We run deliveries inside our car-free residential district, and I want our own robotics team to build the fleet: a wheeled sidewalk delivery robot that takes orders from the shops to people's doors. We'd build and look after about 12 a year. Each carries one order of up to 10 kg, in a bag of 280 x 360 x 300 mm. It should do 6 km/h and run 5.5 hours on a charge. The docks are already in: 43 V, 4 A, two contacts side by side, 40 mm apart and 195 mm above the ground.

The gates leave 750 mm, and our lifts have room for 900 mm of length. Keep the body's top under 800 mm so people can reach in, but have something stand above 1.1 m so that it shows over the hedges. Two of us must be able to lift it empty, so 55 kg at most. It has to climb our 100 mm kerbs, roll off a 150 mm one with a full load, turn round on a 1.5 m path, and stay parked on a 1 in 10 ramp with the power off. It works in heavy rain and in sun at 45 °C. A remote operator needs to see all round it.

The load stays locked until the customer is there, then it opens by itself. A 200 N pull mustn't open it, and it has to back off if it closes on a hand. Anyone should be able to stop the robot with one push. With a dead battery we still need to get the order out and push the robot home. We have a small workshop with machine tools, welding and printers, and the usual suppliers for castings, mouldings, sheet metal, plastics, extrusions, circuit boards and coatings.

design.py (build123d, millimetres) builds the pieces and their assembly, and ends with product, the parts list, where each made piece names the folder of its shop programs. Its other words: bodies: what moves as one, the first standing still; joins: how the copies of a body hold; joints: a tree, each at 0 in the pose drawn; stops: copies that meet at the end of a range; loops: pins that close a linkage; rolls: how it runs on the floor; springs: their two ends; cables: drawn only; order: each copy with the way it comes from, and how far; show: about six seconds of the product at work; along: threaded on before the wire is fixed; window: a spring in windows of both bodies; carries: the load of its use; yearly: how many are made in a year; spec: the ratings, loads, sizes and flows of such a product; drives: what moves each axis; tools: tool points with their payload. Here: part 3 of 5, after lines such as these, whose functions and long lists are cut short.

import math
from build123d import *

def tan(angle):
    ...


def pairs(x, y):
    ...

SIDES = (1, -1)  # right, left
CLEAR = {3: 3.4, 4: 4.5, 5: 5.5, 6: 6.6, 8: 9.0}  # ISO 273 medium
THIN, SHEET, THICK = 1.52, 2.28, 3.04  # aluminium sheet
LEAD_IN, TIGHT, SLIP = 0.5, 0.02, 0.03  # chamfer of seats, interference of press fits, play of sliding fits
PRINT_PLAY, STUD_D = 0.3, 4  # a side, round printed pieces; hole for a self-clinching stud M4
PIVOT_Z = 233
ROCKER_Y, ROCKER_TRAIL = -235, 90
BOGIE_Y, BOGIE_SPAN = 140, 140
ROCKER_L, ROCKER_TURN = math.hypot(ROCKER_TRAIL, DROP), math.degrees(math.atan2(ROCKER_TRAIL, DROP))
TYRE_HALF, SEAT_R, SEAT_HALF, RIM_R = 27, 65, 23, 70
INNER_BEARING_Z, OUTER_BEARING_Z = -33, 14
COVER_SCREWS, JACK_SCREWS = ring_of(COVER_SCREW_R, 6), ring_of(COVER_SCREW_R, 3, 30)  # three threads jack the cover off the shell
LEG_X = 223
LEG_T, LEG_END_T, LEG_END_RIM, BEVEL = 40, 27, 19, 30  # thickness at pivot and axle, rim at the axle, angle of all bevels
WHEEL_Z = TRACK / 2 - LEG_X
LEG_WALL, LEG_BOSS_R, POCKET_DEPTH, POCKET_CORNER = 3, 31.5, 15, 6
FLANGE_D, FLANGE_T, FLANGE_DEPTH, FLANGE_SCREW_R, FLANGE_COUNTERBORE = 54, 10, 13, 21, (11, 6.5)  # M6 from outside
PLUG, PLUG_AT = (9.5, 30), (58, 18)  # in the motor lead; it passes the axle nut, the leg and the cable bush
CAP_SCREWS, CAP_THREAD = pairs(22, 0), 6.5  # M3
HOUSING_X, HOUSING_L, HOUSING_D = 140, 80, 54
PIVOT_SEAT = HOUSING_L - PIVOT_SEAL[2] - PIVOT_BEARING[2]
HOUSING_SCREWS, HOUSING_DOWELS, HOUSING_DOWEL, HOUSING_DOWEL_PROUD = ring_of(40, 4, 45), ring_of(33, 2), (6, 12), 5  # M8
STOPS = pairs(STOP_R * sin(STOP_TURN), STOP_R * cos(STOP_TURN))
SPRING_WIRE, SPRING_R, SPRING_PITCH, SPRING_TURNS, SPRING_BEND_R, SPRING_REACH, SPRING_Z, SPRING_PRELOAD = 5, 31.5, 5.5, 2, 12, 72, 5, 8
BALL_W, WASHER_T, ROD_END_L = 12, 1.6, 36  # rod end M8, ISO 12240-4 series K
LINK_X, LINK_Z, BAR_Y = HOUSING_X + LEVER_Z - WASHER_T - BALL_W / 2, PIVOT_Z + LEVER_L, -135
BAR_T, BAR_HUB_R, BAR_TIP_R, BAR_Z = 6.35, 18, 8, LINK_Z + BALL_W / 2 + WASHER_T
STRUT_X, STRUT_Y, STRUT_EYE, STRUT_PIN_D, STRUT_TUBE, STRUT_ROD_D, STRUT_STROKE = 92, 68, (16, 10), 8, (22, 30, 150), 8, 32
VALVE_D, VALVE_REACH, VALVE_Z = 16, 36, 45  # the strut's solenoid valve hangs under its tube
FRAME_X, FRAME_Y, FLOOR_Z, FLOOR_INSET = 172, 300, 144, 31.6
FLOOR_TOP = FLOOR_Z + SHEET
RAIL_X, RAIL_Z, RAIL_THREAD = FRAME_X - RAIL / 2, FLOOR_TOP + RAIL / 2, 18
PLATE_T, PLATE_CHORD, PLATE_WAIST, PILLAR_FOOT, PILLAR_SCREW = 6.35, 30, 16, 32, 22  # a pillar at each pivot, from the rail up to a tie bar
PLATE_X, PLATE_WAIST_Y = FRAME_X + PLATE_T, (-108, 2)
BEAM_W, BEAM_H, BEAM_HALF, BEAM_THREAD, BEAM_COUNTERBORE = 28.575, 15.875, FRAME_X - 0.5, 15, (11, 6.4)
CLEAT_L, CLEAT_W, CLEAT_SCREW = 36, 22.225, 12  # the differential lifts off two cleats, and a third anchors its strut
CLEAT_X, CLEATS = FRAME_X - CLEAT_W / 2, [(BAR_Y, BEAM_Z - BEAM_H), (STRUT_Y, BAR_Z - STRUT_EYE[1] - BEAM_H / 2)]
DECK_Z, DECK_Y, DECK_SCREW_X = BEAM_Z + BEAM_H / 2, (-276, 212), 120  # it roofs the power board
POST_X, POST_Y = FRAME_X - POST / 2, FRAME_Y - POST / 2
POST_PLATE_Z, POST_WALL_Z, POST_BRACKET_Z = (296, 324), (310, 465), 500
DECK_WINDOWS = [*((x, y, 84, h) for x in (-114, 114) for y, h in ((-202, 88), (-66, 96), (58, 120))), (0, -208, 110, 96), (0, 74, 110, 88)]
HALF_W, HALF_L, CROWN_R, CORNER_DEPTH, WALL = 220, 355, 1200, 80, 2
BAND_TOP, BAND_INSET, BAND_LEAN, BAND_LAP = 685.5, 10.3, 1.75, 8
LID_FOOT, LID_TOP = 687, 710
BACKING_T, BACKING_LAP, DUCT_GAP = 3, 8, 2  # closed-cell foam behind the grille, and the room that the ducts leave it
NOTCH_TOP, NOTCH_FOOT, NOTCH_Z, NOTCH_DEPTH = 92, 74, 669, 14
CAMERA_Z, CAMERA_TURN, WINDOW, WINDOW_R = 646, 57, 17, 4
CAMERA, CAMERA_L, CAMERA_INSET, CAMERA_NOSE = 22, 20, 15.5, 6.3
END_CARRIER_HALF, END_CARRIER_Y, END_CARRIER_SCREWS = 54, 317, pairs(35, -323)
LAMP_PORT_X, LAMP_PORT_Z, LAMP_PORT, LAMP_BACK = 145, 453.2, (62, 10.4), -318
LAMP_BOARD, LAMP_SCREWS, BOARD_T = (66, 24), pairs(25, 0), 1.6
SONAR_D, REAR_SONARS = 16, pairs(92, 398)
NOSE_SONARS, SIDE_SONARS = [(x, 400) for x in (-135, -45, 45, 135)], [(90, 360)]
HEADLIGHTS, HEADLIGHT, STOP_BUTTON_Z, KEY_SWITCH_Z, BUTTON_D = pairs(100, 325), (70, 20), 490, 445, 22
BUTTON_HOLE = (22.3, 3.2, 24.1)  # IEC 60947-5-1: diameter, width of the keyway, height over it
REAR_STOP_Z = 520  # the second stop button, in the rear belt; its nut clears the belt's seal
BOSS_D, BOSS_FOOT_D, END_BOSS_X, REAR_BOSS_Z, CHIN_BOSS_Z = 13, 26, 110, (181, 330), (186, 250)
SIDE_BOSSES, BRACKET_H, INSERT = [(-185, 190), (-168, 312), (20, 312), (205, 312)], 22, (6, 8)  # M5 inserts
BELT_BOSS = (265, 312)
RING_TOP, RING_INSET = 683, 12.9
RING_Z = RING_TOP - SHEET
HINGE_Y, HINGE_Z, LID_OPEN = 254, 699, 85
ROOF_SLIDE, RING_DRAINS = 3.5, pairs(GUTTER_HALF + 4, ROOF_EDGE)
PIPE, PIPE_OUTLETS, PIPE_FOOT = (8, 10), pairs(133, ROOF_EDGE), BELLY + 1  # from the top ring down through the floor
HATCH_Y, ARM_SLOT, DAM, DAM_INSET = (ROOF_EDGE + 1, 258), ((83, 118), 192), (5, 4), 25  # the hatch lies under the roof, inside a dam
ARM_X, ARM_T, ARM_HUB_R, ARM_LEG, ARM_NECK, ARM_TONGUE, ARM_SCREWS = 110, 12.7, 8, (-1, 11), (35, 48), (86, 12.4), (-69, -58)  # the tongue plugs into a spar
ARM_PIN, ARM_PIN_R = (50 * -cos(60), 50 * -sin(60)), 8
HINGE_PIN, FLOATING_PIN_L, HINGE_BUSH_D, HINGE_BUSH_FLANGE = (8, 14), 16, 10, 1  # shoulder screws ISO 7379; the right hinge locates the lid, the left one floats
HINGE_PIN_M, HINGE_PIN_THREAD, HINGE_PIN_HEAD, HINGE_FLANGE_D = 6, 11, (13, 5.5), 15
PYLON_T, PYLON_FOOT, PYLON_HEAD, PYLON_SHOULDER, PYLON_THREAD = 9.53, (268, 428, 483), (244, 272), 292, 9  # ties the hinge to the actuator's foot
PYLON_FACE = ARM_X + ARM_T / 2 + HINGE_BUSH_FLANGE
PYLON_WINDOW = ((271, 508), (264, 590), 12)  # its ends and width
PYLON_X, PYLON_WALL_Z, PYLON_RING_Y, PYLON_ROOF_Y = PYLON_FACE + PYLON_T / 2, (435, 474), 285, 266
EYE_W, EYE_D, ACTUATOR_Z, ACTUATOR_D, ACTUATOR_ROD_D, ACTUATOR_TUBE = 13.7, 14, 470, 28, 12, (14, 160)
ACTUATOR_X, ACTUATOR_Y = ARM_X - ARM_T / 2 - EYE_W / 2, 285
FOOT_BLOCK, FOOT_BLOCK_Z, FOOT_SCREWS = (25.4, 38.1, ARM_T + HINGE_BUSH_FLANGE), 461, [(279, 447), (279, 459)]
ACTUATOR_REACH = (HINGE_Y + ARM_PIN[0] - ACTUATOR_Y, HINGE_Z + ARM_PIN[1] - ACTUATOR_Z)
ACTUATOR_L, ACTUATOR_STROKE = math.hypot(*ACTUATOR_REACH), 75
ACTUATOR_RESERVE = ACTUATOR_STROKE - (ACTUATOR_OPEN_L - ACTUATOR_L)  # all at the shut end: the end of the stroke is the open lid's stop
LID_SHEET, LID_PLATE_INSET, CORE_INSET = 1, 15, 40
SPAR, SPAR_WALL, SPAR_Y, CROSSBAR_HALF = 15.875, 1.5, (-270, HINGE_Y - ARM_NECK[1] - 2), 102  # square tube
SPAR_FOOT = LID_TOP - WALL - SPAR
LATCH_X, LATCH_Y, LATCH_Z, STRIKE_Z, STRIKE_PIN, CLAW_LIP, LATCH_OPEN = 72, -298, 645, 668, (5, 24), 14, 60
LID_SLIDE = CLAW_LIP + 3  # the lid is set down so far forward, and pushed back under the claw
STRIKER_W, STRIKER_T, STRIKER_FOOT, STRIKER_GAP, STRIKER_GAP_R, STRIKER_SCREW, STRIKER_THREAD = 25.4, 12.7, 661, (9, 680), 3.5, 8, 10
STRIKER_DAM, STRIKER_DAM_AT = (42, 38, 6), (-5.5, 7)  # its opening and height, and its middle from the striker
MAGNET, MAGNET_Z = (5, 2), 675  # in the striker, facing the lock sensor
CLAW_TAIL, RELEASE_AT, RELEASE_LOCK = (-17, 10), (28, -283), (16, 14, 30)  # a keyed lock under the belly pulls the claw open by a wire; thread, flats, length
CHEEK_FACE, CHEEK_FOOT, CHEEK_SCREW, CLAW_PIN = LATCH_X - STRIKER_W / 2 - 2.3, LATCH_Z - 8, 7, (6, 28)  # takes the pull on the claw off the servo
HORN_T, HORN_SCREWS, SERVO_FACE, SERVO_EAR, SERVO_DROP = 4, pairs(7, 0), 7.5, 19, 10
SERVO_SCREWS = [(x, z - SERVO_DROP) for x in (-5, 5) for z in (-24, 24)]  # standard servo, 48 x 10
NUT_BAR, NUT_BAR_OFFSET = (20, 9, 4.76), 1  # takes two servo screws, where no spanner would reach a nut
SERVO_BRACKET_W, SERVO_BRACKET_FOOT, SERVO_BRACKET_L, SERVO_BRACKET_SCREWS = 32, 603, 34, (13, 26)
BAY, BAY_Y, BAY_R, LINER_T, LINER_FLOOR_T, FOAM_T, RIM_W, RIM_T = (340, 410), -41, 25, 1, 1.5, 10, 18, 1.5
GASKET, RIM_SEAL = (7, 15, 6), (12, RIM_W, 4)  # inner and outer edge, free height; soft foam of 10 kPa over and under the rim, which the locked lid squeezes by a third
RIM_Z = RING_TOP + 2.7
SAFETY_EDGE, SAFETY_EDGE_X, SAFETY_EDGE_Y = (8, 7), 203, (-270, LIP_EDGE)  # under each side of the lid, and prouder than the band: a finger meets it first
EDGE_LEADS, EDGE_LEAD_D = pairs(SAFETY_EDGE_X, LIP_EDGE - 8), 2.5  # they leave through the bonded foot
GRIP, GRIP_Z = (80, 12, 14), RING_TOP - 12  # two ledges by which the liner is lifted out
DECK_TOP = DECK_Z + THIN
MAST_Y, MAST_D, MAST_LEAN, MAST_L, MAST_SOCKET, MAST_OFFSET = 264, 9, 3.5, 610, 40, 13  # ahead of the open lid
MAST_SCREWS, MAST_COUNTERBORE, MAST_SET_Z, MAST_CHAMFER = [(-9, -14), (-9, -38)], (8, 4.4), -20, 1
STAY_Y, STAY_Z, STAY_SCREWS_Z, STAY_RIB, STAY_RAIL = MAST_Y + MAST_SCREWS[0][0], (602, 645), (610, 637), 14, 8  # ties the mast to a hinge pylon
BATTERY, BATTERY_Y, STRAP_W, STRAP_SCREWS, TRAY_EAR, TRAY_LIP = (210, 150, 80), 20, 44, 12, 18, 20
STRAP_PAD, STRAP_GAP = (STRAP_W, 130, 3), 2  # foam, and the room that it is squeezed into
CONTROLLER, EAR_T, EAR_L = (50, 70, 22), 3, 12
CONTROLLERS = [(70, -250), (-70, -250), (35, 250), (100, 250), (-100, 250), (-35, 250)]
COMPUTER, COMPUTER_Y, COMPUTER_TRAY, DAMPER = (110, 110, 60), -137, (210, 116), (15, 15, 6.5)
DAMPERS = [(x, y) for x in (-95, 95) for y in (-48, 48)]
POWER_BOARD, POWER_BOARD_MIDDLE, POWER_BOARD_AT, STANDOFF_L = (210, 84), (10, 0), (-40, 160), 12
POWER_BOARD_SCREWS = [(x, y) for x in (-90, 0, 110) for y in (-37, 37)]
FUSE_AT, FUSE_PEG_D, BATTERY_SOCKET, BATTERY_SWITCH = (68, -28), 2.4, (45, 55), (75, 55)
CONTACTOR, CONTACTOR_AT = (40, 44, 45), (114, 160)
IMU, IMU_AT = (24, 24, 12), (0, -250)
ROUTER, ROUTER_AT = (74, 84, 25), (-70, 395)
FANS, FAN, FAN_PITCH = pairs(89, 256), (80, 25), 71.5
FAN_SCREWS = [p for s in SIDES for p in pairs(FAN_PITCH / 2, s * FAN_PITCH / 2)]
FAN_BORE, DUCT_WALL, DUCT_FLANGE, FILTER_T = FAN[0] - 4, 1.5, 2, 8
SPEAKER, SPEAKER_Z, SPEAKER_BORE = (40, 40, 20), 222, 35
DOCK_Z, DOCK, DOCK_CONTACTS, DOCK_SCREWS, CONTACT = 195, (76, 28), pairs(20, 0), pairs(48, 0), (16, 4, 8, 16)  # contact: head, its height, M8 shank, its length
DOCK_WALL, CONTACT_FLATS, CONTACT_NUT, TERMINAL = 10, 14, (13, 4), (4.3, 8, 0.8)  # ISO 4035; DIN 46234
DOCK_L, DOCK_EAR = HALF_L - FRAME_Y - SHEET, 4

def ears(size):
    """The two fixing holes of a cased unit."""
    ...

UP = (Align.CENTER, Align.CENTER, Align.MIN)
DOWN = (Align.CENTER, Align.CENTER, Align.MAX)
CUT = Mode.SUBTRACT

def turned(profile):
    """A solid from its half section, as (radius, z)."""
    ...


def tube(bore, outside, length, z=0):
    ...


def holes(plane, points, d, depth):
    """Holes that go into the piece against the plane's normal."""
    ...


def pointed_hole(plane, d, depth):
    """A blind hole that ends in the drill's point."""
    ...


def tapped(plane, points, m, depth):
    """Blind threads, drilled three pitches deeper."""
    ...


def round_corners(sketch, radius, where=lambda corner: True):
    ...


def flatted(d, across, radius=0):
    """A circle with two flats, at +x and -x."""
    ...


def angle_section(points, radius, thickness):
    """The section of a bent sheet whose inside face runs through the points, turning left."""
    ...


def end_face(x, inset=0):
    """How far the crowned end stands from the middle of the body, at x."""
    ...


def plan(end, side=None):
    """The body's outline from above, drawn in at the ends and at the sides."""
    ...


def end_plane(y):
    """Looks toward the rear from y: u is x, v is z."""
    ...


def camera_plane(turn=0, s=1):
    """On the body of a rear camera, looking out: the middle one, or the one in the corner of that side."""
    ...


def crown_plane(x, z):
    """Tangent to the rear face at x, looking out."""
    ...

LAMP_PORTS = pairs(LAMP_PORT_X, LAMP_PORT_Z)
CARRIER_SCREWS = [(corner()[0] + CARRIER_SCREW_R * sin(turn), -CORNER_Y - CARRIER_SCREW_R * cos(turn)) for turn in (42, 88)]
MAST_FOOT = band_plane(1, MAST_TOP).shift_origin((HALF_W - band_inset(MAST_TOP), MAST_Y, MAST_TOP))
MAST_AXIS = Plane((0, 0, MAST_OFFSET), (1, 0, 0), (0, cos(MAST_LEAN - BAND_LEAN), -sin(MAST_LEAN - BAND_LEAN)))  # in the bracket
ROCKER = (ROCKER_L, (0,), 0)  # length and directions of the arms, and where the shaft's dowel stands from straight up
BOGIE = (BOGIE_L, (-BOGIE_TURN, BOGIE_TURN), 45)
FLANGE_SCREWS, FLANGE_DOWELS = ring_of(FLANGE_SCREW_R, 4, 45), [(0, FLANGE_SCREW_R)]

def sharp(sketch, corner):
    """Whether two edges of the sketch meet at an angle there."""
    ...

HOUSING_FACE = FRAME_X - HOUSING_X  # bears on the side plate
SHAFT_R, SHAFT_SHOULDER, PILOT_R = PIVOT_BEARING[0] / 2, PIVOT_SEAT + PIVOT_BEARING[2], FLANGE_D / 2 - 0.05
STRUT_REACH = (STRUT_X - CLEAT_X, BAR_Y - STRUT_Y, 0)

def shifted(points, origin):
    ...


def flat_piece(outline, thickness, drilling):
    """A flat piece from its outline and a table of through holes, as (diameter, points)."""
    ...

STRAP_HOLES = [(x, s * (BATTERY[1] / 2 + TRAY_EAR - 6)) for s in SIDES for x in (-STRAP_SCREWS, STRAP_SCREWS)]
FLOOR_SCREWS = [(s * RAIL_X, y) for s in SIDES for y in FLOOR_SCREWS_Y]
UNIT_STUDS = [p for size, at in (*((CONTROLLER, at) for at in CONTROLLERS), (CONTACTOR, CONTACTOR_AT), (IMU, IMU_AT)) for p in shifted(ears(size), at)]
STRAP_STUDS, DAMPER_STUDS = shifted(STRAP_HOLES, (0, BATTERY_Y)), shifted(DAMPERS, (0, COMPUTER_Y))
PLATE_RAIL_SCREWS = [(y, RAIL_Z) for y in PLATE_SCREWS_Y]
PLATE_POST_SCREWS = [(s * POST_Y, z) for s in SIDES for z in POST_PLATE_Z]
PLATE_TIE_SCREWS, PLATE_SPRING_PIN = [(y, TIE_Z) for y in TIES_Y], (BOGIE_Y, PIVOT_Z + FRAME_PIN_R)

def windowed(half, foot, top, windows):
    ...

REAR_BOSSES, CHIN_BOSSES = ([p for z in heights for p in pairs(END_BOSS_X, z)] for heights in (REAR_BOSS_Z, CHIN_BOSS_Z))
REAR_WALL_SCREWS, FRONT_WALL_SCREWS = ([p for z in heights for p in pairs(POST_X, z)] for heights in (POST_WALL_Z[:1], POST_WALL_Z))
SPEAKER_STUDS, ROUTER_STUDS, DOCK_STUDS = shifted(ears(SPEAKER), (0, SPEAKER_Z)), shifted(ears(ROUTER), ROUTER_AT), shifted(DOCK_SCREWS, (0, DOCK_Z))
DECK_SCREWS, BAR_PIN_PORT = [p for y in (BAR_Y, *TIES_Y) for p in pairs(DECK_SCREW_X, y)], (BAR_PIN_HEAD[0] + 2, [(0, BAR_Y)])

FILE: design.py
def make_deck():
    return flat_piece(windowed(FRAME_X + THICK, *DECK_Y, DECK_WINDOWS), THIN, [(CLEAR[4], DECK_SCREWS), (10, [(0, BAY_Y)]), BAR_PIN_PORT])


def bay(grow):
    """The cargo bay's outline, grown all round."""
    with BuildSketch() as sketch, Locations((0, BAY_Y)):
        RectangleRounded(BAY[0] + 2 * grow, BAY[1] + 2 * grow, BAY_R + grow)
    return sketch.sketch


SERVO_BRACKET_X = LATCH_X + THICK / 2 + SERVO_EAR
RING_POST_SCREWS = [p for s in SIDES for p in pairs(POST_X, s * POST_Y)]
RING_CARRIER_SCREWS = [(s * x, s * y) for s in SIDES for x, y in (*END_CARRIER_SCREWS, *CARRIER_SCREWS, *((-x, y) for x, y in CARRIER_SCREWS))]
RING_PYLON_SCREWS = pairs(PYLON_X, PYLON_RING_Y)
RING_BRACKET_SCREWS = [(SERVO_BRACKET_X + x, LATCH_Y) for x in SERVO_BRACKET_SCREWS]
CHEEK_SCREWS = [(0, s * CHEEK_SCREW) for s in SIDES]
CHEEK_AT = (CHEEK_FACE - STRIKER_T / 2, LATCH_Y)
RING_CHEEK_SCREWS = shifted(CHEEK_SCREWS, CHEEK_AT)

def arm_slots(grow=0):
    """Where the hinge arms and the actuator's rod come up."""
    (inner, outer), rear = ARM_SLOT
    with BuildSketch() as sketch, Locations(*pairs((inner + outer) / 2, rear - grow)):
        RectangleRounded(outer - inner + 2 * grow, HINGE_Y - rear + grow, 3 + grow, align=(Align.CENTER, Align.MIN))
    return sketch.sketch


def make_top_ring():
    """Sealed to the band, it is a tray that drains by two pipes and by the finger notch; dams that are higher than the band ring its three openings."""
    with BuildSketch() as sketch:
        add(plan(RING_INSET))
        add(bay(LINER_T + FOAM_T + 1), mode=CUT)
        with Locations((0, -HALF_L)):
            RectangleRounded(NOTCH_TOP, 2 * (BAND_INSET + NOTCH_DEPTH), 4, mode=CUT)
        with Locations((LATCH_X, LATCH_Y + LID_SLIDE / 2)):
            RectangleRounded(STRIKER_W + 4, STRIKER_T + LID_SLIDE + 3, 3, mode=CUT)
        with Locations((0, sum(HATCH_Y) / 2)):  # for the antenna leads
            RectangleRounded(2 * PYLON_FACE, HATCH_Y[1] - HATCH_Y[0], 3, mode=CUT)
        add(arm_slots(), mode=CUT)
        with Locations(*pairs(PYLON_FACE + PYLON_T - 23, HINGE_Y)):
            RectangleRounded(48, 52, 3, mode=CUT)
        with Locations(*pairs(ARM_X, HINGE_Y)):
            RectangleRounded(ARM_T + 2, 2 * (ARM_LEG[1] + LID_SLIDE + 2), 1, mode=CUT)
    return flat_piece(sketch.sketch, SHEET, [(PIPE[1] + 0.3, RING_DRAINS), (EDGE_LEAD_D + 0.5, EDGE_LEADS), (CLEAR[6], RING_POST_SCREWS),
                                             (CLEAR[4], [*RING_CARRIER_SCREWS, *RING_PYLON_SCREWS, *RING_BRACKET_SCREWS, *RING_CHEEK_SCREWS])])


def make_hatch_dam():
    width, height = DAM

    def field(grow):
        with BuildSketch() as sketch:
            with Locations((0, HATCH_Y[0] - 2 - grow)):
                Rectangle(2 * (PYLON_X + 12 + grow), HALF_L, align=(Align.CENTER, Align.MIN))
            add(plan(DAM_INSET - grow), mode=Mode.INTERSECT)
            add(arm_slots(1 + grow))
        return sketch.sketch

    with BuildPart() as part:
        extrude(field(width), height, dir=(0, 0, 1))
        extrude(field(0), height, dir=(0, 0, 1), mode=CUT)
    return part.part


def make_striker_dam():
    """Rings the striker's slot and the cheek's screws."""
    width, length, height = STRIKER_DAM
    with BuildPart() as part:
        with BuildSketch(), Locations(*shifted([STRIKER_DAM_AT], (LATCH_X, LATCH_Y))):
            RectangleRounded(width + 2 * DAM[0], length + 2 * DAM[0], 3 + DAM[0])
            RectangleRounded(width, length, 3, mode=CUT)
        extrude(amount=height)
    return part.part


def make_safety_edge():
    with BuildPart() as part:
        with BuildSketch(end_plane(SAFETY_EDGE_Y[1])) as section:
            Rectangle(*SAFETY_EDGE, align=(Align.CENTER, Align.MIN))
            round_corners(section, 3, lambda v: v.Y > 1)
        extrude(amount=SAFETY_EDGE_Y[1] - SAFETY_EDGE_Y[0])
    return part.part


PIPE_RUNS = [(Vector(*top, RING_TOP - 0.3), Vector(*foot, PIPE_FOOT)) for top, foot in zip(RING_DRAINS, PIPE_OUTLETS)]


def make_drain_pipe():
    top, foot = PIPE_RUNS[0]
    return tube(*PIPE, round((top - foot).length))


# ================================================================ liner
LINER_FOOT = DECK_TOP + FOAM_T + LINER_FLOOR_T


def collar(inner, outer, height):
    with BuildPart() as part:
        extrude(bay(outer), height, dir=(0, 0, 1))
        extrude(bay(inner), height, dir=(0, 0, 1), mode=CUT)
    return part.part


def make_liner_wall():
    return collar(0, LINER_T, RIM_Z - LINER_FOOT)


def make_liner_jacket():
    return collar(LINER_T, LINER_T + FOAM_T, RIM_Z - DECK_TOP)


def make_liner_rim():
    return collar(0, RIM_W, RIM_T)


def make_gasket():
    return collar(*GASKET)


def make_rim_seal():
    return collar(*RIM_SEAL)


def make_liner_grip():
    """A ledge with a lip for the fingers; x from the liner's wall."""
    length, reach, height = GRIP
    with BuildPart() as part:
        with BuildSketch(Plane.XZ) as section:
            Polygon((0, 0), (0, -height), (2, -height), (2, -4), (reach - 3, -4), (reach - 3, -8), (reach, -8), (reach, 0), align=None)
            round_corners(section, 1, lambda v: v.X > 1)
        extrude(amount=length / 2, both=True)
    return part.part


def make_liner_floor():
    return flat_piece(bay(LINER_T), LINER_FLOOR_T, [])


def make_liner_pad():
    return flat_piece(bay(LINER_T), FOAM_T, [(12, DECK_SCREWS[:2] + DECK_SCREWS[4:]), BAR_PIN_PORT])


# ================================================================ lid and latch
LID_ARM_SCREWS = [(s * ARM_X, HINGE_Y + y) for s in SIDES for y in ARM_SCREWS]
LID_STRIKER_SCREWS = shifted(pairs(STRIKER_SCREW, 0), (LATCH_X, LATCH_Y))


def lid_outline(inset, rear, front):
    with BuildSketch() as sketch:
        add(plan(inset))
        with Locations((0, (rear + front) / 2)):
            Rectangle(2 * HALF_W, front - rear, mode=Mode.INTERSECT)
    return sketch.sketch


def make_lid_plate():
    """The lid's inner skin; the striker and the arms' screws pass through it, and bear on the tubes."""
    with BuildSketch() as sketch:
        add(lid_outline(LID_PLATE_INSET, -HALF_L, SPAR_Y[1]))
        with Locations((LATCH_X, LATCH_Y)):
            RectangleRounded(STRIKER_W + 2, STRIKER_T + 2, 1, mode=CUT)
    return flat_piece(sketch.sketch, LID_SHEET, [(SPAR_ACCESS_D, LID_ARM_SCREWS)])


def make_lid_core():
    with BuildSketch() as sketch:
        add(lid_outline(CORE_INSET, LATCH_Y + (SPAR + 1) / 2, SPAR_Y[1]))
        with Locations(*pairs(ARM_X, SPAR_Y[0] - 0.5)):
            Rectangle(SPAR + 1, 2 * HALF_L, align=(Align.CENTER, Align.MIN), mode=CUT)
    return flat_piece(sketch.sketch, SPAR, [])


SPAR_ACCESS_D = 8.5
LID_SPAR = (SPAR_Y, [(0, HINGE_Y + y) for y in ARM_SCREWS], [])  # ends, screws in the lower wall, and holes for heads in the upper one
CROSSBAR_SCREWS = [(0, LATCH_X + s * STRIKER_SCREW) for s in SIDES]
LID_CROSSBAR = ((-CROSSBAR_HALF, CROSSBAR_HALF), CROSSBAR_SCREWS, CROSSBAR_SCREWS)


def lid_tube(ends, screws, heads):
    with BuildPart() as part:
        with BuildSketch(end_plane(ends[1])):
            Rectangle(SPAR, SPAR)
            Rectangle(SPAR - 2 * SPAR_WALL, SPAR - 2 * SPAR_WALL, mode=CUT)
        extrude(amount=ends[1] - ends[0])
        if heads:
            holes(Plane.XY.offset(SPAR / 2), heads, SPAR_ACCESS_D, SPAR_WALL)
        holes(Plane.XY, screws, CLEAR[4], SPAR)
    return part.part


def make_lid_spar():
    return lid_tube(*LID_SPAR)


def make_lid_crossbar():
    return lid_tube(*LID_CROSSBAR)


TONGUE_FOOT = SPAR_FOOT + SPAR_WALL - HINGE_Z
ARM_TOP = TONGUE_FOOT + ARM_TONGUE[1]


def hinge_arm_outline():
    """A gooseneck that reaches round the roof's edge; origin on the hinge, u forward, v up."""
    (rear, front), tongue = ARM_LEG, ARM_TONGUE[0]
    with BuildSketch() as sketch:
        Circle(ARM_NECK[1])
        Circle(ARM_NECK[0], mode=CUT)
        Polygon((rear, ARM_TOP), (-tongue, ARM_TOP), (-tongue, -tongue), (front, -tongue), (front, -front), (rear, -front), align=None, mode=Mode.INTERSECT)
        Polygon((ARM_HUB_R, 0), (rear, 0), (rear, -ARM_NECK[0] - 2), (front, -ARM_NECK[0] - 2), (front, -front), align=None)
        Polygon((-ARM_NECK[0] - 2, ARM_TOP), (2 - tongue, ARM_TOP), (-tongue, ARM_TOP - 1), (-tongue, TONGUE_FOOT + 1), (2 - tongue, TONGUE_FOOT), (-ARM_NECK[0] - 2, TONGUE_FOOT), align=None)
        Circle(ARM_HUB_R)
        with Locations(ARM_PIN):
            Circle(ARM_PIN_R)
        on_neck = lambda v: abs(math.hypot(v.X, v.Y) - ARM_NECK[1]) < 0.01 and v.X < 0
        round_corners(sketch, 4.2, lambda v: abs(v.X - rear) < 0.01 and v.Y < -1 or on_neck(v) and v.Y < TONGUE_FOOT - 1)
        round_corners(sketch, 2, lambda v: on_neck(v) and abs(v.Y - TONGUE_FOOT) < 0.01)
    return sketch.sketch


def make_hinge_arm():
    with BuildPart() as part:
        extrude(hinge_arm_outline(), ARM_T / 2, both=True)
        holes(Plane.XY.offset(ARM_T / 2), [(0, 0)], HINGE_BUSH_D - TIGHT, ARM_T)
        holes(Plane.XY.offset(ARM_T / 2), [ARM_PIN], HINGE_PIN_M, ARM_T)
        holes(Plane((0, ARM_TOP, 0), (1, 0, 0), (0, 1, 0)), [(u, 0) for u in ARM_SCREWS], 4, ARM_TONGUE[1])
    return part.part


PYLON_STAY_SCREWS = [(STAY_Y, z) for z in STAY_SCREWS_Z]


def pylon_ends():
    """The edges that take screws, as (plane, points): against the bulkhead, under the ring and under the roof."""
    return [(Plane((FRAME_Y, 0, PYLON_T / 2), (0, 1, 0), (1, 0, 0)), [(z, 0) for z in PYLON_WALL_Z]),
            *((Plane((0, z, PYLON_T / 2), (1, 0, 0), (0, 1, 0)), [(y, 0)]) for y, z in ((PYLON_RING_Y, RING_Z), (PYLON_ROOF_Y, LID_TOP - WALL)))]


def make_hinge_pylon():
    """u is the body's y, v its z."""
    (heel, foot, knee), (rear, front), top = PYLON_FOOT, PYLON_HEAD, LID_TOP - WALL
    with BuildPart() as part:
        with BuildSketch() as sketch:
            Polygon((heel, foot), (FRAME_Y, foot), (FRAME_Y, knee), (FRAME_Y - 14, knee + 10), (front, RING_Z - 35), (PYLON_SHOULDER, RING_Z - 15), (PYLON_SHOULDER, RING_Z), (front, RING_Z), (front, top),
                    (rear, top), (rear, RING_Z), (heel - 10, knee + 10), align=None)
            round_corners(sketch, 8, lambda v: knee + 1 < v.Y < RING_Z - 20)
            round_corners(sketch, 1, lambda v: abs(v.Y - RING_Z) < 0.1 and v.X > rear + 1 or v.Y > top - 1 or v.Y < foot + 1)
            low, high, width = PYLON_WINDOW
            SlotCenterPoint((Vector(low) + Vector(high)) / 2, high, width, mode=CUT)
        extrude(amount=PYLON_T)
        holes(Plane.XY.offset(PYLON_T), [(HINGE_Y, HINGE_Z)], HINGE_PIN_M, PYLON_T)
        holes(Plane.XY.offset(PYLON_T), FOOT_SCREWS, CLEAR[5], PYLON_T)
        holes(Plane.XY.offset(PYLON_T), PYLON_STAY_SCREWS, CLEAR[4], PYLON_T)
        for plane, points in pylon_ends():
            tapped(plane, points, 4, PYLON_THREAD)
    return part.part


FOOT_PIN = (ACTUATOR_Y, ACTUATOR_Z)


def make_foot_block():
    with BuildPart() as part:
        with Locations((ACTUATOR_Y, FOOT_BLOCK_Z)):
            Box(*FOOT_BLOCK, align=UP)
        holes(Plane.XY.offset(FOOT_BLOCK[2]), [FOOT_PIN], HINGE_PIN_M, FOOT_BLOCK[2])
        holes(Plane.XY.offset(FOOT_BLOCK[2]), FOOT_SCREWS, 5, FOOT_BLOCK[2])
    return part.part


MAGNET_SEAT = Plane((STRIKER_W / 2, 0, MAGNET_Z), (0, 1, 0), (1, 0, 0))


def make_striker():
    """A fork for the striker pin; z is the body's."""
    with BuildPart() as part:
        with Locations((0, 0, STRIKER_FOOT)):
            Box(STRIKER_W, STRIKER_T, SPAR_FOOT - STRIKER_FOOT, align=UP)
        with BuildSketch(Plane.XZ), Locations((0, STRIKER_GAP[1])):
            RectangleRounded(STRIKER_GAP[0], 2 * STRIKER_W, STRIKER_GAP_R, align=(Align.CENTER, Align.MAX))
        extrude(amount=STRIKER_T, both=True, mode=CUT)
        holes(Plane.YZ.offset(STRIKER_W / 2), [(0, STRIKE_Z)], STRIKE_PIN[0] - TIGHT, STRIKER_W)
        pointed_hole(MAGNET_SEAT, MAGNET[0] + 0.1, MAGNET[1])
        tapped(Plane.XY.offset(SPAR_FOOT), pairs(STRIKER_SCREW, 0), 4, STRIKER_THREAD)
    return part.part


def make_latch_cheek():
    """Carries the pin on which the claw turns; z is the body's."""
    with BuildPart() as part:
        with Locations((0, 0, CHEEK_FOOT)):
            Box(STRIKER_T, STRIKER_W, RING_Z - CHEEK_FOOT, align=UP)
        holes(Plane.YZ.offset(STRIKER_T / 2), [(0, LATCH_Z)], CLAW_PIN[0] - TIGHT, STRIKER_T)
        tapped(Plane.XY.offset(RING_Z), CHEEK_SCREWS, 4, STRIKER_THREAD)
    return part.part


def make_claw():
    """Its throat is an arc about the servo's axis, so a pull on the lid cannot turn it open; u forward, v up."""
    reach, pin_r = STRIKE_Z - LATCH_Z, STRIKE_PIN[0] / 2
    with BuildPart() as part:
        with BuildSketch() as sketch:
            Circle(reach + pin_r + 6.5)
            Polygon((0, 0), (5, 0), (5, reach), (CLAW_LIP, reach), (CLAW_LIP, 2 * reach), (-11, 2 * reach), (-11, 0), align=None, mode=Mode.INTERSECT)
            Circle(11.5)
            with BuildSketch(mode=CUT):
                Circle(reach + pin_r + 0.3)
                Circle(reach - pin_r - 1, mode=CUT)
                Polygon((-pin_r - 0.5, 0), (reach, 0), (reach, 2 * reach), (-pin_r - 0.5, 2 * reach), align=None, mode=Mode.INTERSECT)
            Polygon((0, reach - 1), (0, reach + pin_r + 0.3), (reach, reach + pin_r + 0.3), (reach, reach - 1), align=None, mode=CUT)  # ramp that draws the lid onto its gasket
            round_corners(sketch, 1, lambda v: v.Y > 12 and sharp(sketch, v))
            SlotCenterPoint(Vector(CLAW_TAIL) / 2, CLAW_TAIL, 9)
        extrude(amount=THICK / 2, both=True)
        holes(Plane.XY.offset(THICK / 2), [*HORN_SCREWS, CLAW_TAIL], CLEAR[3], THICK)
        holes(Plane.XY.offset(THICK / 2), [(0, 0)], CLAW_PIN[0] + SLIP, THICK)
    return part.part


def make_release_lock():
    """Its key draws out the core, and with it the wire; z = 0 is the floor's underside."""
    d, across, length = RELEASE_LOCK
    with BuildPart() as part:
        extrude(flatted(d, across), length, dir=(0, 0, 1))
        add(turned([(0, 0), (d / 2 + 2, 0), (d / 2 + 2, -1), (d / 2, -3), (0, -3)]))
        with Locations((0, 0, -3)):
            Box(2, 8, 12, align=UP, mode=CUT)
    return part.part


SERVO = (20, 40, 38)
SERVO_WINDOW = (SERVO[0] + 1, SERVO[1] + 1)
SERVO_AXIS = Plane((0, 0, LATCH_Z), (0, 1, 0), (1, 0, 0))


def make_servo_bracket():
    """x from the servo's ears; z is the body's."""
    with BuildPart() as part:
        extrude(Plane.XZ * angle_section([(SERVO_BRACKET_L, RING_Z - SHEET), (SHEET, RING_Z - SHEET), (SHEET, SERVO_BRACKET_FOOT)], SHEET, SHEET), SERVO_BRACKET_W / 2, both=True)
        with BuildSketch(SERVO_AXIS), Locations((0, -SERVO_DROP)):
            Rectangle(*SERVO_WINDOW)
        extrude(amount=SHEET, mode=CUT)
        holes(SERVO_AXIS.offset(SHEET), SERVO_SCREWS, CLEAR[3], SHEET)
        holes(Plane.XY.offset(RING_Z), [(x, 0) for x in SERVO_BRACKET_SCREWS], CLEAR[4], SHEET)
    return part.part


NUT_BAR_TAPS = pairs(SERVO_SCREWS[-1][0], -NUT_BAR_OFFSET)


def make_nut_bar():
    with BuildPart() as part:
        with BuildSketch():
            RectangleRounded(*NUT_BAR[:2], 2)
        extrude(amount=NUT_BAR[2])
        holes(Plane.XY.offset(NUT_BAR[2]), NUT_BAR_TAPS, 3, NUT_BAR[2])
    return part.part


def make_servo():
    """z runs from the claw's face into the servo."""
    with BuildPart() as part:
        with Locations((0, -SERVO_DROP, SERVO_FACE)):
            Box(*SERVO, align=UP)
        with Locations((0, -SERVO_DROP, SERVO_EAR)):
            Box(SERVO[0], 55, 2.5, align=DOWN)
        holes(Plane.XY.offset(SERVO_EAR), SERVO_SCREWS, CLEAR[3], 2.5)
        holes(Plane.XY.offset(SERVO_FACE).reverse(), [(0, 0)], 6.1, 6)
    return part.part


def make_servo_horn():
    with BuildPart() as part:
        Cylinder(11, HORN_T, align=UP)
        Cylinder(3, SERVO_FACE + 6, align=UP)
        holes(Plane.XY.offset(HORN_T), HORN_SCREWS, 3, HORN_T)
    return part.part


def actuator_eye(z):
    with Locations((0, 0, z)):
        Cylinder(EYE_D / 2, EYE_W, rotation=(0, 90, 0))


def make_actuator():
    """Tube, motor and foot eye; z runs from the foot's pin toward the rod's."""
    start, end = ACTUATOR_TUBE
    with BuildPart() as part:
        actuator_eye(0)
        Box(EYE_W, EYE_D, start, align=UP)
        with BuildSketch(Plane.XY.offset(start)), Locations((-ACTUATOR_D / 2, 0)):
            SlotCenterToCenter(ACTUATOR_D, ACTUATOR_D)
        extrude(amount=25)
        with Locations((0, 0, start)):
            Cylinder(ACTUATOR_D / 2, end - start, align=UP)
            with Locations((-ACTUATOR_D - 0.5, 0)):
                Cylinder(ACTUATOR_D / 2 - 1, 85, align=UP)
        holes(Plane.XY.offset(end), [(0, 0)], ACTUATOR_ROD_D + 0.1, 20)
        holes(Plane.XY.offset(end - 20), [(0, 0)], 18.1, ACTUATOR_STROKE + 15)
        Cylinder(HINGE_PIN[0] / 2 + SLIP, EYE_W, rotation=(0, 90, 0), mode=CUT)
    return part.part


def make_actuator_rod():
    nut = ACTUATOR_TUBE[1] - 35 - ACTUATOR_STROKE + ACTUATOR_RESERVE
    with BuildPart() as part:
        add(turned([(0, nut), (9, nut), (9, nut + 15), (ACTUATOR_ROD_D / 2, nut + 15), (ACTUATOR_ROD_D / 2, ACTUATOR_L - 12), (5, ACTUATOR_L - 11), (5, ACTUATOR_L), (0, ACTUATOR_L)]))
        actuator_eye(ACTUATOR_L)
        with Locations((0, 0, ACTUATOR_L)):
            Cylinder(HINGE_PIN[0] / 2 + SLIP, EYE_W, rotation=(0, 90, 0), mode=CUT)
    return part.part


# ================================================================ electrics
TRAY_HALF = BATTERY[0] / 2 + 0.5
STRAP_HALF = BATTERY[1] / 2 + THIN + 0.1


def tray_window():
    with BuildSketch() as sketch:
        RectangleRounded(BATTERY[0] - 50, BATTERY[1] - 30, 15)
    return sketch.sketch


def make_battery_tray():
    with BuildPart() as part:
        extrude(Plane.XZ * angle_section([(-TRAY_HALF, TRAY_LIP), (-TRAY_HALF, THIN), (TRAY_HALF, THIN), (TRAY_HALF, TRAY_LIP)], THIN, THIN), BATTERY[1] / 2 + TRAY_EAR, both=True)
        holes(Plane.XY.offset(THIN), STRAP_HOLES, CLEAR[4], THIN)
        extrude(tray_window(), THIN, mode=CUT)
    return part.part


def make_battery_strap():
    foot, top, toe = THIN / 2, BATTERY[2] + STRAP_GAP + THIN / 2, BATTERY[1] / 2 + TRAY_EAR
    with BuildPart() as part:
        with BuildSketch(Plane.YZ):
            with BuildLine():
                FilletPolyline((-toe, foot), (-STRAP_HALF, foot), (-STRAP_HALF, top), (STRAP_HALF, top), (STRAP_HALF, foot), (toe, foot), radius=1.5 * THIN)
            trace(line_width=THIN)
        extrude(amount=STRAP_W / 2, both=True)
        holes(Plane.XY.offset(THIN), STRAP_HOLES, CLEAR[4], THIN)
    return part.part


def make_strap_pad():
    return block(*STRAP_PAD)


def make_battery():
    with BuildPart() as part:
        Box(*BATTERY, align=UP)
        fillet(part.edges(), 4)
        with Locations((*BATTERY_SOCKET, BATTERY[2])):  # XT90 socket
            Box(22, 11, 8, align=UP)
        with Locations((*BATTERY_SWITCH, BATTERY[2])):  # socket for the key switch
            Box(8, 6, 8, align=UP)
    return part.part


COMPUTER_STUDS = [(y, x) for x, y in ears(COMPUTER)]


def make_computer_tray():
    return flat_piece(windowed(COMPUTER_TRAY[0] / 2, -COMPUTER_TRAY[1] / 2, COMPUTER_TRAY[1] / 2, [(0, 0, 80, 80)]), SHEET, [(CLEAR[4], DAMPERS), (STUD_D, COMPUTER_STUDS)])


def make_power_board():
    return flat_piece(Pos(POWER_BOARD_MIDDLE) * windowed(POWER_BOARD[0] / 2, -POWER_BOARD[1] / 2, POWER_BOARD[1] / 2, []), BOARD_T, [(3.2, POWER_BOARD_SCREWS), (FUSE_PEG_D, [FUSE_AT])])


def cased(size, sockets=(), fins=0):
    """A unit in a case with two ears, and its keyed sockets on top, as (x, y, width)."""
    with BuildPart() as part:
        Box(*size, align=UP)
        fillet(part.edges().filter_by(Axis.Z), 3)
        Box(min(size[0] - 6, 20), size[1] + 2 * EAR_L, EAR_T, align=UP)
        holes(Plane.XY.offset(EAR_T), ears(size), CLEAR[4], EAR_T)
        if fins:
            with Locations((0, 0, size[2])), GridLocations(0, 8, 1, fins):
                Box(size[0], 4, 12, align=DOWN, mode=CUT)
        for x, y, width in sockets:
            with Locations((x, y, size[2])):
                Box(width, 9, 5, align=UP)
    return part.part


def make_controller():
    return cased(CONTROLLER, [(0, -25, 20), (0, 25, 20)])


def make_computer():
    return cased(COMPUTER, [(0, -48, 96), (0, 48, 96)], 10)


def make_contactor():
    return cased(CONTACTOR, [(0, -12, 12), (0, 0, 8), (0, 12, 12)])


def make_inertial_unit():
    return cased(IMU, [(0, 0, 10)])


def make_router():
    return cased(ROUTER, [(0, -34, 20), (0, 34, 60)])


def make_speaker():
    with BuildPart() as part:
        add(cased(SPEAKER))
        with Locations((0, 0, SPEAKER[2])):
            Cone(6, 17, 5, align=DOWN, mode=CUT)
    return part.part


def make_fan():
    size, depth = FAN
    with BuildPart() as part:
        with BuildSketch():
            RectangleRounded(size, size, 4)
            Circle(FAN_BORE / 2, mode=CUT)
            Circle(18)
        extrude(amount=depth)
        with Locations(*(Rot(0, 0, 45 + 90 * k) * Pos(28, 0, 1.5) for k in range(4))):
            Box(23, 4, 3)
        with Locations(*(Rot(0, 0, 360 * k / 7) * Pos(26, 0, depth / 2 + 2) * Rot(40, 0, 0) for k in range(7))):
            Box(19, 17, 1.2)
        holes(Plane.XY.offset(depth), FAN_SCREWS, CLEAR[4], depth)
    return part.part


def make_fan_filter():
    """Its mat comes out from inside the body."""
    with BuildPart() as part:
        with BuildSketch():
            RectangleRounded(FAN[0], FAN[0], 4)
        extrude(amount=FILTER_T)
        for side in (Plane.XY.offset(FILTER_T), Plane.XY.reverse()):
            holes(side, [(0, 0)], FAN_BORE, 1.5)
        holes(Plane.XY.offset(FILTER_T), FAN_SCREWS, CLEAR[4], FILTER_T)
    return part.part


DUCT = Plane((FANS[1][0], -FRAME_Y - SHEET - FAN[1], 0), (1, 0, 0), (0, -1, 0))


def make_fan_duct():
    """Presses into the grille's backing, so that all outside air goes through fan and filter."""
    with BuildPart() as part:
        with BuildSketch():
            RectangleRounded(FAN[0] + 2, FAN[0] + 2, 4)
        extrude(amount=DUCT_FLANGE)
        Cylinder(FAN_BORE / 2 + DUCT_WALL, CORNER_DEPTH, align=UP)
        extrude(DUCT.to_local_coords(plan(WALL + DUCT_GAP)), FAN[0], both=True, mode=Mode.INTERSECT)
        Cylinder(FAN_BORE / 2, CORNER_DEPTH, align=UP, mode=CUT)
        holes(Plane.XY.offset(DUCT_FLANGE), FAN_SCREWS, CLEAR[4], DUCT_FLANGE)
    return part.part


def make_speaker_duct():
    """From the rim of the sealed speaker into the grille's backing."""
    with BuildPart() as part:
        with BuildSketch():
            RectangleRounded(*SPEAKER[:2], 3)
        extrude(amount=DUCT_FLANGE)
        Cylinder(SPEAKER_BORE / 2 + DUCT_WALL, HALF_L - WALL - DUCT_GAP - FRAME_Y - SHEET - SPEAKER[2], align=UP)
        Cylinder(SPEAKER_BORE / 2, CORNER_DEPTH, align=UP, mode=CUT)
    return part.part


def make_damper():
    d, height, depth = DAMPER
    with BuildPart() as part:
        Cylinder(d / 2, height, align=UP)
        for end in (Plane.XY.offset(height), Plane.XY.reverse()):
            holes(end, [(0, 0)], 4, depth)
    return part.part


def make_dock_block():
    """Insulates the charging contacts; z from the bulkhead forward."""
    with BuildPart() as part:
        with BuildSketch():
            SlotOverall(*DOCK)
        extrude(amount=DOCK_L)
        with BuildSketch():
            SlotOverall(2 * DOCK_SCREWS[1][0] + 14, 14)
        extrude(amount=DOCK_EAR)
        with BuildSketch():
            SlotOverall(DOCK[0] - 6, DOCK[1] - 6)
        extrude(amount=DOCK_L - DOCK_WALL, mode=CUT)
        holes(Plane.XY.offset(DOCK_L), DOCK_CONTACTS, CONTACT[2] + 2 * PRINT_PLAY, DOCK_L)
        holes(Plane.XY.offset(DOCK_EAR), DOCK_SCREWS, CLEAR[4], DOCK_EAR)
    return part.part


CONTACT_PROFILE = [(CONTACT[2] / 2 - LEAD_IN, -CONTACT[3]), (CONTACT[2] / 2, LEAD_IN - CONTACT[3]), (CONTACT[2] / 2, 0), (CONTACT[0] / 2, 0), (CONTACT[0] / 2, CONTACT[1] - 1.5), (CONTACT[0] / 2 - 1.5, CONTACT[1])]
CONTACT_THREAD = 9


def make_dock_contact():
    """A nut holds it in the block; the terminal is screwed straight onto its end, brass on copper."""
    with BuildPart() as part:
        add(turned([(0, -CONTACT[3]), *CONTACT_PROFILE, (0, CONTACT[1])]))
        tapped(Plane.XY.offset(-CONTACT[3]).reverse(), [(0, 0)], 4, CONTACT_THREAD)
        Box(CONTACT_FLATS, 2 * CONTACT[0], 4 * CONTACT[3], mode=Mode.INTERSECT)
    return part.part


def make_camera():
    with BuildPart() as part:
        Box(CAMERA, CAMERA, CAMERA_L, align=DOWN)
        with BuildSketch():
            RectangleRounded(WINDOW - 0.8, WINDOW - 0.8, WINDOW_R - 0.4)
        extrude(amount=CAMERA_NOSE)
        add(turned([(0, CAMERA_NOSE - 1), (3, CAMERA_NOSE - 2), (3.5, CAMERA_NOSE - 2), (6, CAMERA_NOSE), (0, CAMERA_NOSE)]), mode=CUT)
    return part.part


def make_sonar():
    """In its rubber sleeve; z = 0 is the panel's outside."""
    return turned([(0, -20), (9.5, -20), (9.5, -WALL - 0.4), (SONAR_D / 2 - 0.05, -WALL - 0.4), (SONAR_D / 2 - 0.05, 0), (6.5, 0), (6, -0.5), (0, -0.5)])


def make_headlight():
    with BuildPart() as part:
        with BuildSketch():
            SlotOverall(HEADLIGHT[0] - 0.2, HEADLIGHT[1] - 0.2)
        extrude(amount=-24)
        chamfer(part.edges().group_by(Axis.Z)[-1], 1)
    return part.part


def panel_switch(head):
    r = BUTTON_D / 2
    with BuildPart() as part:
        add(turned([(0, -38), (r, -38), (r, 0), (15, 0), *head]))
        with Locations((0, r)):  # key
            Box(BUTTON_HOLE[1] - 0.3, 2, WALL - 0.2, align=DOWN)
    return part.part


def make_stop_button():
    return panel_switch([(15, 5), (9, 5), (9, 11), (19, 11), (20, 17), (14, 21), (0, 22)])


def make_key_switch():
    with BuildPart() as part:
        add(panel_switch([(15, 2), (13, 4), (0, 4)]))
        with Locations((0, 0, 4)):
            Box(2, 9, 12, align=DOWN, mode=CUT)
    return part.part


def block(length, width, height):
    with BuildPart() as part:
        Box(length, width, height, align=UP)
    return part.part


# ================================================================ standard parts
HEADS = {"ISO4762": {3: (5.5, 3, 2.5), 4: (7, 4, 3), 5: (8.5, 5, 4), 6: (10, 6, 5), 8: (13, 8, 6)},
         "ISO7380": {3: (5.7, 1.65, 2), 4: (7.6, 2.2, 2.5), 5: (9.5, 2.75, 3), 6: (10.5, 3.3, 4), 8: (14, 4.4, 5)},
         "ISO7380-2": {5: (11.8, 2.75, 3)},
         "TAPPING": {2.9: (5.5, 2.4, 2), 4.2: (8, 3.5, 3)}}  # diameter, height, key


def socket(z, key, depth):
    with BuildSketch(Plane.XY.offset(z)) as sketch:
        RegularPolygon(key / 2, 6, major_radius=False)
    return extrude(sketch.sketch, -depth, mode=Mode.PRIVATE)


def make_screw(standard, d, length):
    head, height, key = HEADS[standard][d]
    top = [(head / 2, 0.9 * height), (0.45 * head, height)] if standard == "ISO4762" else [(head / 2, 0.15 * height), (0.42 * head, 0.55 * height), (0.62 * key, height)]
    tip = [(0.3, -length), (d / 2, 0.8 * d - length)] if standard == "TAPPING" else [(0.39 * d, -length), (d / 2, 0.11 * d - length)]
    with BuildPart() as part:
        add(turned([(0, -length), *tip, (d / 2, 0), (head / 2, 0), *top, (0, height)]))
        add(socket(height, key, 0.55 * height), mode=CUT)
    return part.part


def make_shoulder_screw(d, length, m, thread, head, height):
    with BuildPart() as part:
        add(turned([(0, -length - thread), (m / 2, -length - thread), (m / 2, -length), (d / 2 - 0.015, -length), (d / 2 - 0.015, 0), (head / 2, 0), (head / 2, height), (0, height)]))
        add(socket(height, d / 2, 0.55 * height), mode=CUT)
    return part.part


def make_set_screw(d, length):
    with BuildPart() as part:
        add(turned([(0, -length), (0.39 * d, -length), (d / 2, 0.12 * d - length), (d / 2, 0), (0, 0)]))
        add(socket(0, d / 2, 0.55 * d), mode=CUT)
    return part.part


def make_nut(d, across, height):
    with BuildPart() as part:
        with BuildSketch():
            RegularPolygon(across / 2, 6, major_radius=False)
            Circle(d / 2, mode=CUT)
        extrude(amount=height)
    return part.part


def make_flange_nut(d, across, height, flange, thickness):
    with BuildPart() as part:
        add(make_nut(d, across, height))
        add(tube(d, flange, thickness))
    return part.part


def make_nylon_nut(d, across, height):
    steel = 0.8 * d
    with BuildPart() as part:
        add(make_nut(d, across, steel))
        add(tube(d, across - 0.4, height - steel, steel))
    return part.part


def make_locknut():
    with BuildPart() as part:
        add(turned([(SHAFT_R, 0), (19, 0), (19, 5), (16, 7), (SHAFT_R, 7)]))
        with PolarLocations(19, 4):
            Box(4, 5, 14, mode=CUT)
    return part.part


def make_stud(d, length):
    """Self-clinching; its head lies flush in the sheet's far face."""
    return turned([(0, 0), (d / 2, 0), (d / 2, length - 0.12 * d), (0.39 * d, length), (0, length)])


def make_pin(d, length):
    return turned([(0, 0), (0.4 * d, 0), (d / 2, 0.1 * d), (d / 2, length - 0.1 * d), (0.4 * d, length), (0, length)])


def make_magnet(d, height):
    return turned([(0, 0), (d / 2, 0), (d / 2, height), (0, height)])

def make_inner_ring(bore, outside, width):
    return tube(bore, bore + 0.318 * (outside - bore), width)


def make_outer_ring(bore, outside, width):
    """With its balls and shields."""
    race, land = bore / 2 + 0.159 * (outside - bore) + 0.05, outside / 2 - 0.159 * (outside - bore)
    half = [(outside / 2, 0), (land, 0), (land, 0.3), (race, 0.3)]
    return turned([*half, *((r, width - z) for r, z in half[::-1])])


def make_lip_seal(bore, outside, width):
    return turned([(bore / 2, 1), (bore / 2 + 1.5, 0.5), (outside / 2 - 1.5, 0.5), (outside / 2 - 1.5, 0), (outside / 2, 0), (outside / 2, width), (bore / 2 + 1, width), (bore / 2, 2)])


def make_o_ring():
    with BuildPart() as part:
        Torus(57.5 + 1, 1)
    return part.part


def make_hinge_bush():
    r = HINGE_PIN[0] / 2 + 0.02
    return turned([(r, -ARM_T), (HINGE_BUSH_D / 2, -ARM_T), (HINGE_BUSH_D / 2, 0), (HINGE_FLANGE_D / 2, 0), (HINGE_FLANGE_D / 2, HINGE_BUSH_FLANGE), (r, HINGE_BUSH_FLANGE)])


# ================================================================ where the copies go
RIGHT, AHEAD, ABOVE = Vector(1, 0, 0), Vector(0, 1, 0), Vector(0, 0, 1)
HERE, FLIP, FRONT = Location(), Rot(0, 180, 0), Rot(0, 0, 180)
ENDS = (HERE, FRONT)


def facing(point, normal, across=None):
    return Location(Plane(origin=point, x_dir=across, z_dir=normal))


def outboard(s, x, y, z):
    """On one side of the robot, with z pointing outboard and y up."""
    return facing((s * x, y, z), RIGHT * s, AHEAD * s)


def on(places, points=((0, 0),), z=0, turn=HERE):
    """The points on each of the places, at that height."""
    places = places if isinstance(places, list) else [places]
    return [(place.location if isinstance(place, Plane) else place) * Pos(u, v, z) * turn for place in places for u, v in points]


def on_sides(x, points, turn=HERE):
    return [outboard(s, x, y, z) * turn for s in SIDES for y, z in points]


LEGS = [("right rocker", 1, ROCKER_Y, ROCKER, -ROCKER_TURN), ("left rocker", -1, ROCKER_Y, ROCKER, ROCKER_TURN), ("right bogie", 1, BOGIE_Y, BOGIE, 0), ("left bogie", -1, BOGIE_Y, BOGIE, 0)]
WHEELS = [("right rear wheel", 0), ("left rear wheel", 1), ("right middle wheel", 2), ("right front wheel", 2), ("left front wheel", 3), ("left middle wheel", 3)]  # and the leg of each
BRAKED = (0, 1, 3, 4)  # rear and front wheels: on a slope, the lower pair carries the weight

cartridges = [outboard(s, HOUSING_X, y, PIVOT_Z) for _, s, y, _, _ in LEGS]
legs = [outboard(s, LEG_X, y, PIVOT_Z) * Rot(0, 0, turn) for _, s, y, _, turn in LEGS]
shafts = [place * Rot(0, 0, turn + kind[2]) for place, (_, _, _, kind, turn) in zip(cartridges, LEGS)]
axles = [place * Rot(0, 0, turn) * Pos(0, -kind[0]) for place, (_, _, _, kind, _) in zip(legs, LEGS) for turn in kind[1]]
hubs = on(axles, z=WHEEL_Z)
tyres = [hub if LEGS[leg][1] > 0 else hub * FLIP for hub, (_, leg) in zip(hubs, WHEELS)]  # the chevrons point the same way on both sides
hub_bearings = [hub * Pos(0, 0, z) for hub in hubs for z in (INNER_BEARING_Z, OUTER_BEARING_Z)]
pivot_bearings = [place * Pos(0, 0, z) for place in cartridges for z in (0, PIVOT_SEAT)]
rod_ends = [place for s in SIDES for place in (facing((s * LINK_X, ROCKER_Y, LINK_Z), RIGHT * s, AHEAD), facing((s * LINK_X, BAR_Y, LINK_Z), ABOVE, -AHEAD))]
LINK_STUD_L = 56
plugs = on(axles, [(0, PLUG_AT[0])], PLUG_AT[1], Rot(-90, 0, 0))
bogie_springs = on(cartridges[2:], z=SPRING_Z)
bar_pin = Pos(0, BAR_Y, DECK_Z)
cleats = [*(Pos(s * CLEAT_X, *CLEATS[0]) * turn for s, turn in zip(SIDES, ENDS)), Pos(CLEAT_X, *CLEATS[1])]
strut = facing((CLEAT_X, STRUT_Y, BAR_Z - STRUT_EYE[1] / 2), STRUT_REACH, ABOVE)
valve = (strut * Pos(-VALVE_REACH, 0, VALVE_Z)).position

rear_wall, front_wall = end_plane(-FRAME_Y).location, end_plane(FRAME_Y + SHEET).location
side_bosses = [*on_sides(PLATE_X, SIDE_BOSSES), *on_sides(PLATE_X, [BELT_BOSS])]
end_bosses = [end * facing((x, -FRAME_Y - SHEET, z), -AHEAD, RIGHT * (x / END_BOSS_X)) for end, points in zip(ENDS, (REAR_BOSSES, CHIN_BOSSES)) for x, z in points]
brackets = [end * Pos(s * FRAME_X, -POST_Y, POST_BRACKET_Z) * turn for end in ENDS for s, turn in zip(SIDES, (HERE, FLIP))]
bracket_inserts = on(brackets, turn=Rot(0, -90, 0))
cameras = [end * plane.location for end in ENDS for plane in (camera_plane(), camera_plane(CAMERA_TURN, 1), camera_plane(CAMERA_TURN, -1))]
sonars = [*on_sides(HALF_W, SIDE_SONARS), *(FRONT * crown_plane(x, z).location for x, z in NOSE_SONARS), *(crown_plane(x, z).location for x, z in REAR_SONARS)]
headlights = on(FRONT * end_plane(-end_face(HEADLIGHTS[1][0] - HEADLIGHT[0] / 2)).location, HEADLIGHTS)
stop_button, key_switch = (FRONT * crown_plane(0, z).location for z in (STOP_BUTTON_Z, KEY_SWITCH_Z))
rear_stop = crown_plane(0, REAR_STOP_Z).location
lamp_boards = on(end_plane(LAMP_BACK + BOARD_T), LAMP_PORTS[::-1])

floor = Pos(0, 0, FLOOR_TOP)
controllers, contactor, imu = on(floor, CONTROLLERS), floor * Pos(*CONTACTOR_AT), floor * Pos(*IMU_AT)
battery = floor * Pos(0, BATTERY_Y, THIN)
computer_tray = floor * Pos(0, COMPUTER_Y, DAMPER[1])
computer = computer_tray * Pos(0, 0, SHEET) * Rot(0, 0, 90)
power_board = Pos(*POWER_BOARD_AT, FLOOR_Z + STANDOFF_L)
router, speaker, fans = front_wall * Pos(*ROUTER_AT, SHEET), rear_wall * Pos(0, SPEAKER_Z, SHEET), on(rear_wall, FANS, SHEET)
ducts = [fan * Pos(0, 0, FAN[1]) * turn for fan, turn in zip(fans, (FRONT, HERE))]
dock = facing((0, FRAME_Y + SHEET, DOCK_Z), AHEAD, RIGHT)
TERMINAL_Z = DOCK_L - CONTACT[3] - TERMINAL[2]
release_lock = Pos(*RELEASE_AT, FLOOR_Z)
pipes = [facing(foot, top - foot) for top, foot in PIPE_RUNS]

actuator = facing((ACTUATOR_X, ACTUATOR_Y, ACTUATOR_Z), (0, *ACTUATOR_REACH), RIGHT)
actuator_top = (actuator * Pos(0, 0, ACTUATOR_L)).position
hinge_pins = [facing((x - HINGE_PIN[1], y, z), -RIGHT) for x, y, z in ((PYLON_FACE, HINGE_Y, HINGE_Z), *((ARM_X - ARM_T / 2, p.Y, p.Z) for p in (actuator.position, actuator_top)))]
floating_pin = facing((FLOATING_PIN_L - PYLON_FACE, HINGE_Y, HINGE_Z), RIGHT)
hinge_bushes = [facing((s * ARM_X + ARM_T / 2, HINGE_Y, HINGE_Z), RIGHT) for s in SIDES]
claw = facing((LATCH_X, LATCH_Y, LATCH_Z), RIGHT, AHEAD)
servo = claw * Pos(0, 0, THICK / 2)
lock_sensor = facing((SERVO_BRACKET_X, LATCH_Y, MAGNET_Z - 2), -RIGHT, AHEAD)
mast = MAST_FOOT.location * MAST_AXIS.location
SET_SCREW_L = 8
SET_SCREW_Z = MAST_OFFSET - MAST_SET_Z * tan(MAST_LEAN - BAND_LEAN) + MAST_D / 2 + SET_SCREW_L

# Self-clinching studs hold the units: in the floor, the computer's tray, and the rear and front bulkheads.
studs = [*on(HERE, [*UNIT_STUDS, *STRAP_STUDS], FLOOR_Z), *on(computer_tray, COMPUTER_STUDS), *on(rear_wall, SPEAKER_STUDS), *on(front_wall, ROUTER_STUDS), *on(front_wall, DOCK_STUDS, SHEET, FLIP)]
unit_nuts = [*on(floor, UNIT_STUDS, EAR_T), *on(battery, STRAP_HOLES, THIN), *on(computer, ears(COMPUTER), EAR_T), *on(speaker, ears(SPEAKER), EAR_T), *on(router, ears(ROUTER), EAR_T), *on(dock, DOCK_SCREWS, DOCK_EAR)]

# Name: standard, thread, length, places. Screws in metal threads, and the axle nuts, are set with thread locker.
# The two roof screws are the only way in without a key; their sockets have a security pin, which is left out
SCREWS = {
    "Cover screw": ("ISO4762", 3, 10, on(hubs, COVER_SCREWS, -TYRE_HALF, FLIP)),
    "Cap screw": ("ISO4762", 3, 8, on(axles, CAP_SCREWS, POCKET_DEPTH - 3, FLIP)),
    "Flange screw": ("ISO4762", 6, 30, on(shafts, FLANGE_SCREWS, LEG_X + LEG_T - FLANGE_COUNTERBORE[1] - HOUSING_X)),
    "Housing screw": ("ISO4762", 8, 16, on(cartridges, HOUSING_SCREWS, HOUSING_FACE + PLATE_T)),
    "Stop screw": ("ISO7380", 6, 25, on(cartridges, STOPS, HOUSING_FACE + PLATE_T)),
    "Crank screw": ("ISO4762", 8, 25, on(rod_ends[::2], z=-BALL_W / 2, turn=FLIP)),
    "Bar screw": ("ISO4762", 8, 20, on(rod_ends[1::2], z=-BALL_W / 2, turn=FLIP)),
    "Floor screw": ("ISO7380", 6, 10, on(HERE, FLOOR_SCREWS, FLOOR_Z, FLIP)),
    "Rail screw": ("ISO7380", 6, 14, on_sides(PLATE_X, PLATE_RAIL_SCREWS)),
    "Post screw": ("ISO7380", 5, 16, on_sides(PLATE_X, PLATE_POST_SCREWS)),
    "Cleat screw": ("ISO7380", 5, 20, on([place * Plane.YZ.location for place in cleats], pairs(CLEAT_SCREW, 0), CLEAT_W / 2 + PLATE_T)),
    "Tie screw": ("ISO7380", 6, 20, on_sides(PLATE_X, PLATE_TIE_SCREWS)),
    "Beam screw": ("ISO4762", 6, 20, on(HERE, pairs(CLEAT_X, BAR_Y), DECK_Z - BEAM_COUNTERBORE[1])),
    "Rail end screw": ("ISO7380", 8, 16, on([end * rear_wall for end in ENDS], pairs(RAIL_X, RAIL_Z), SHEET)),
    "Bulkhead screw": ("ISO7380", 5, 12, [*on(rear_wall, REAR_WALL_SCREWS, SHEET), *on(front_wall, FRONT_WALL_SCREWS, 0, FLIP)]),
    "Deck screw": ("ISO7380", 4, 10, on(HERE, DECK_SCREWS, DECK_TOP)),
    "Side boss screw": ("ISO7380-2", 5, 16, on(side_bosses, z=-PLATE_T, turn=FLIP)),
    "End boss screw": ("ISO7380-2", 5, 10, on(end_bosses, z=-SHEET, turn=FLIP)),
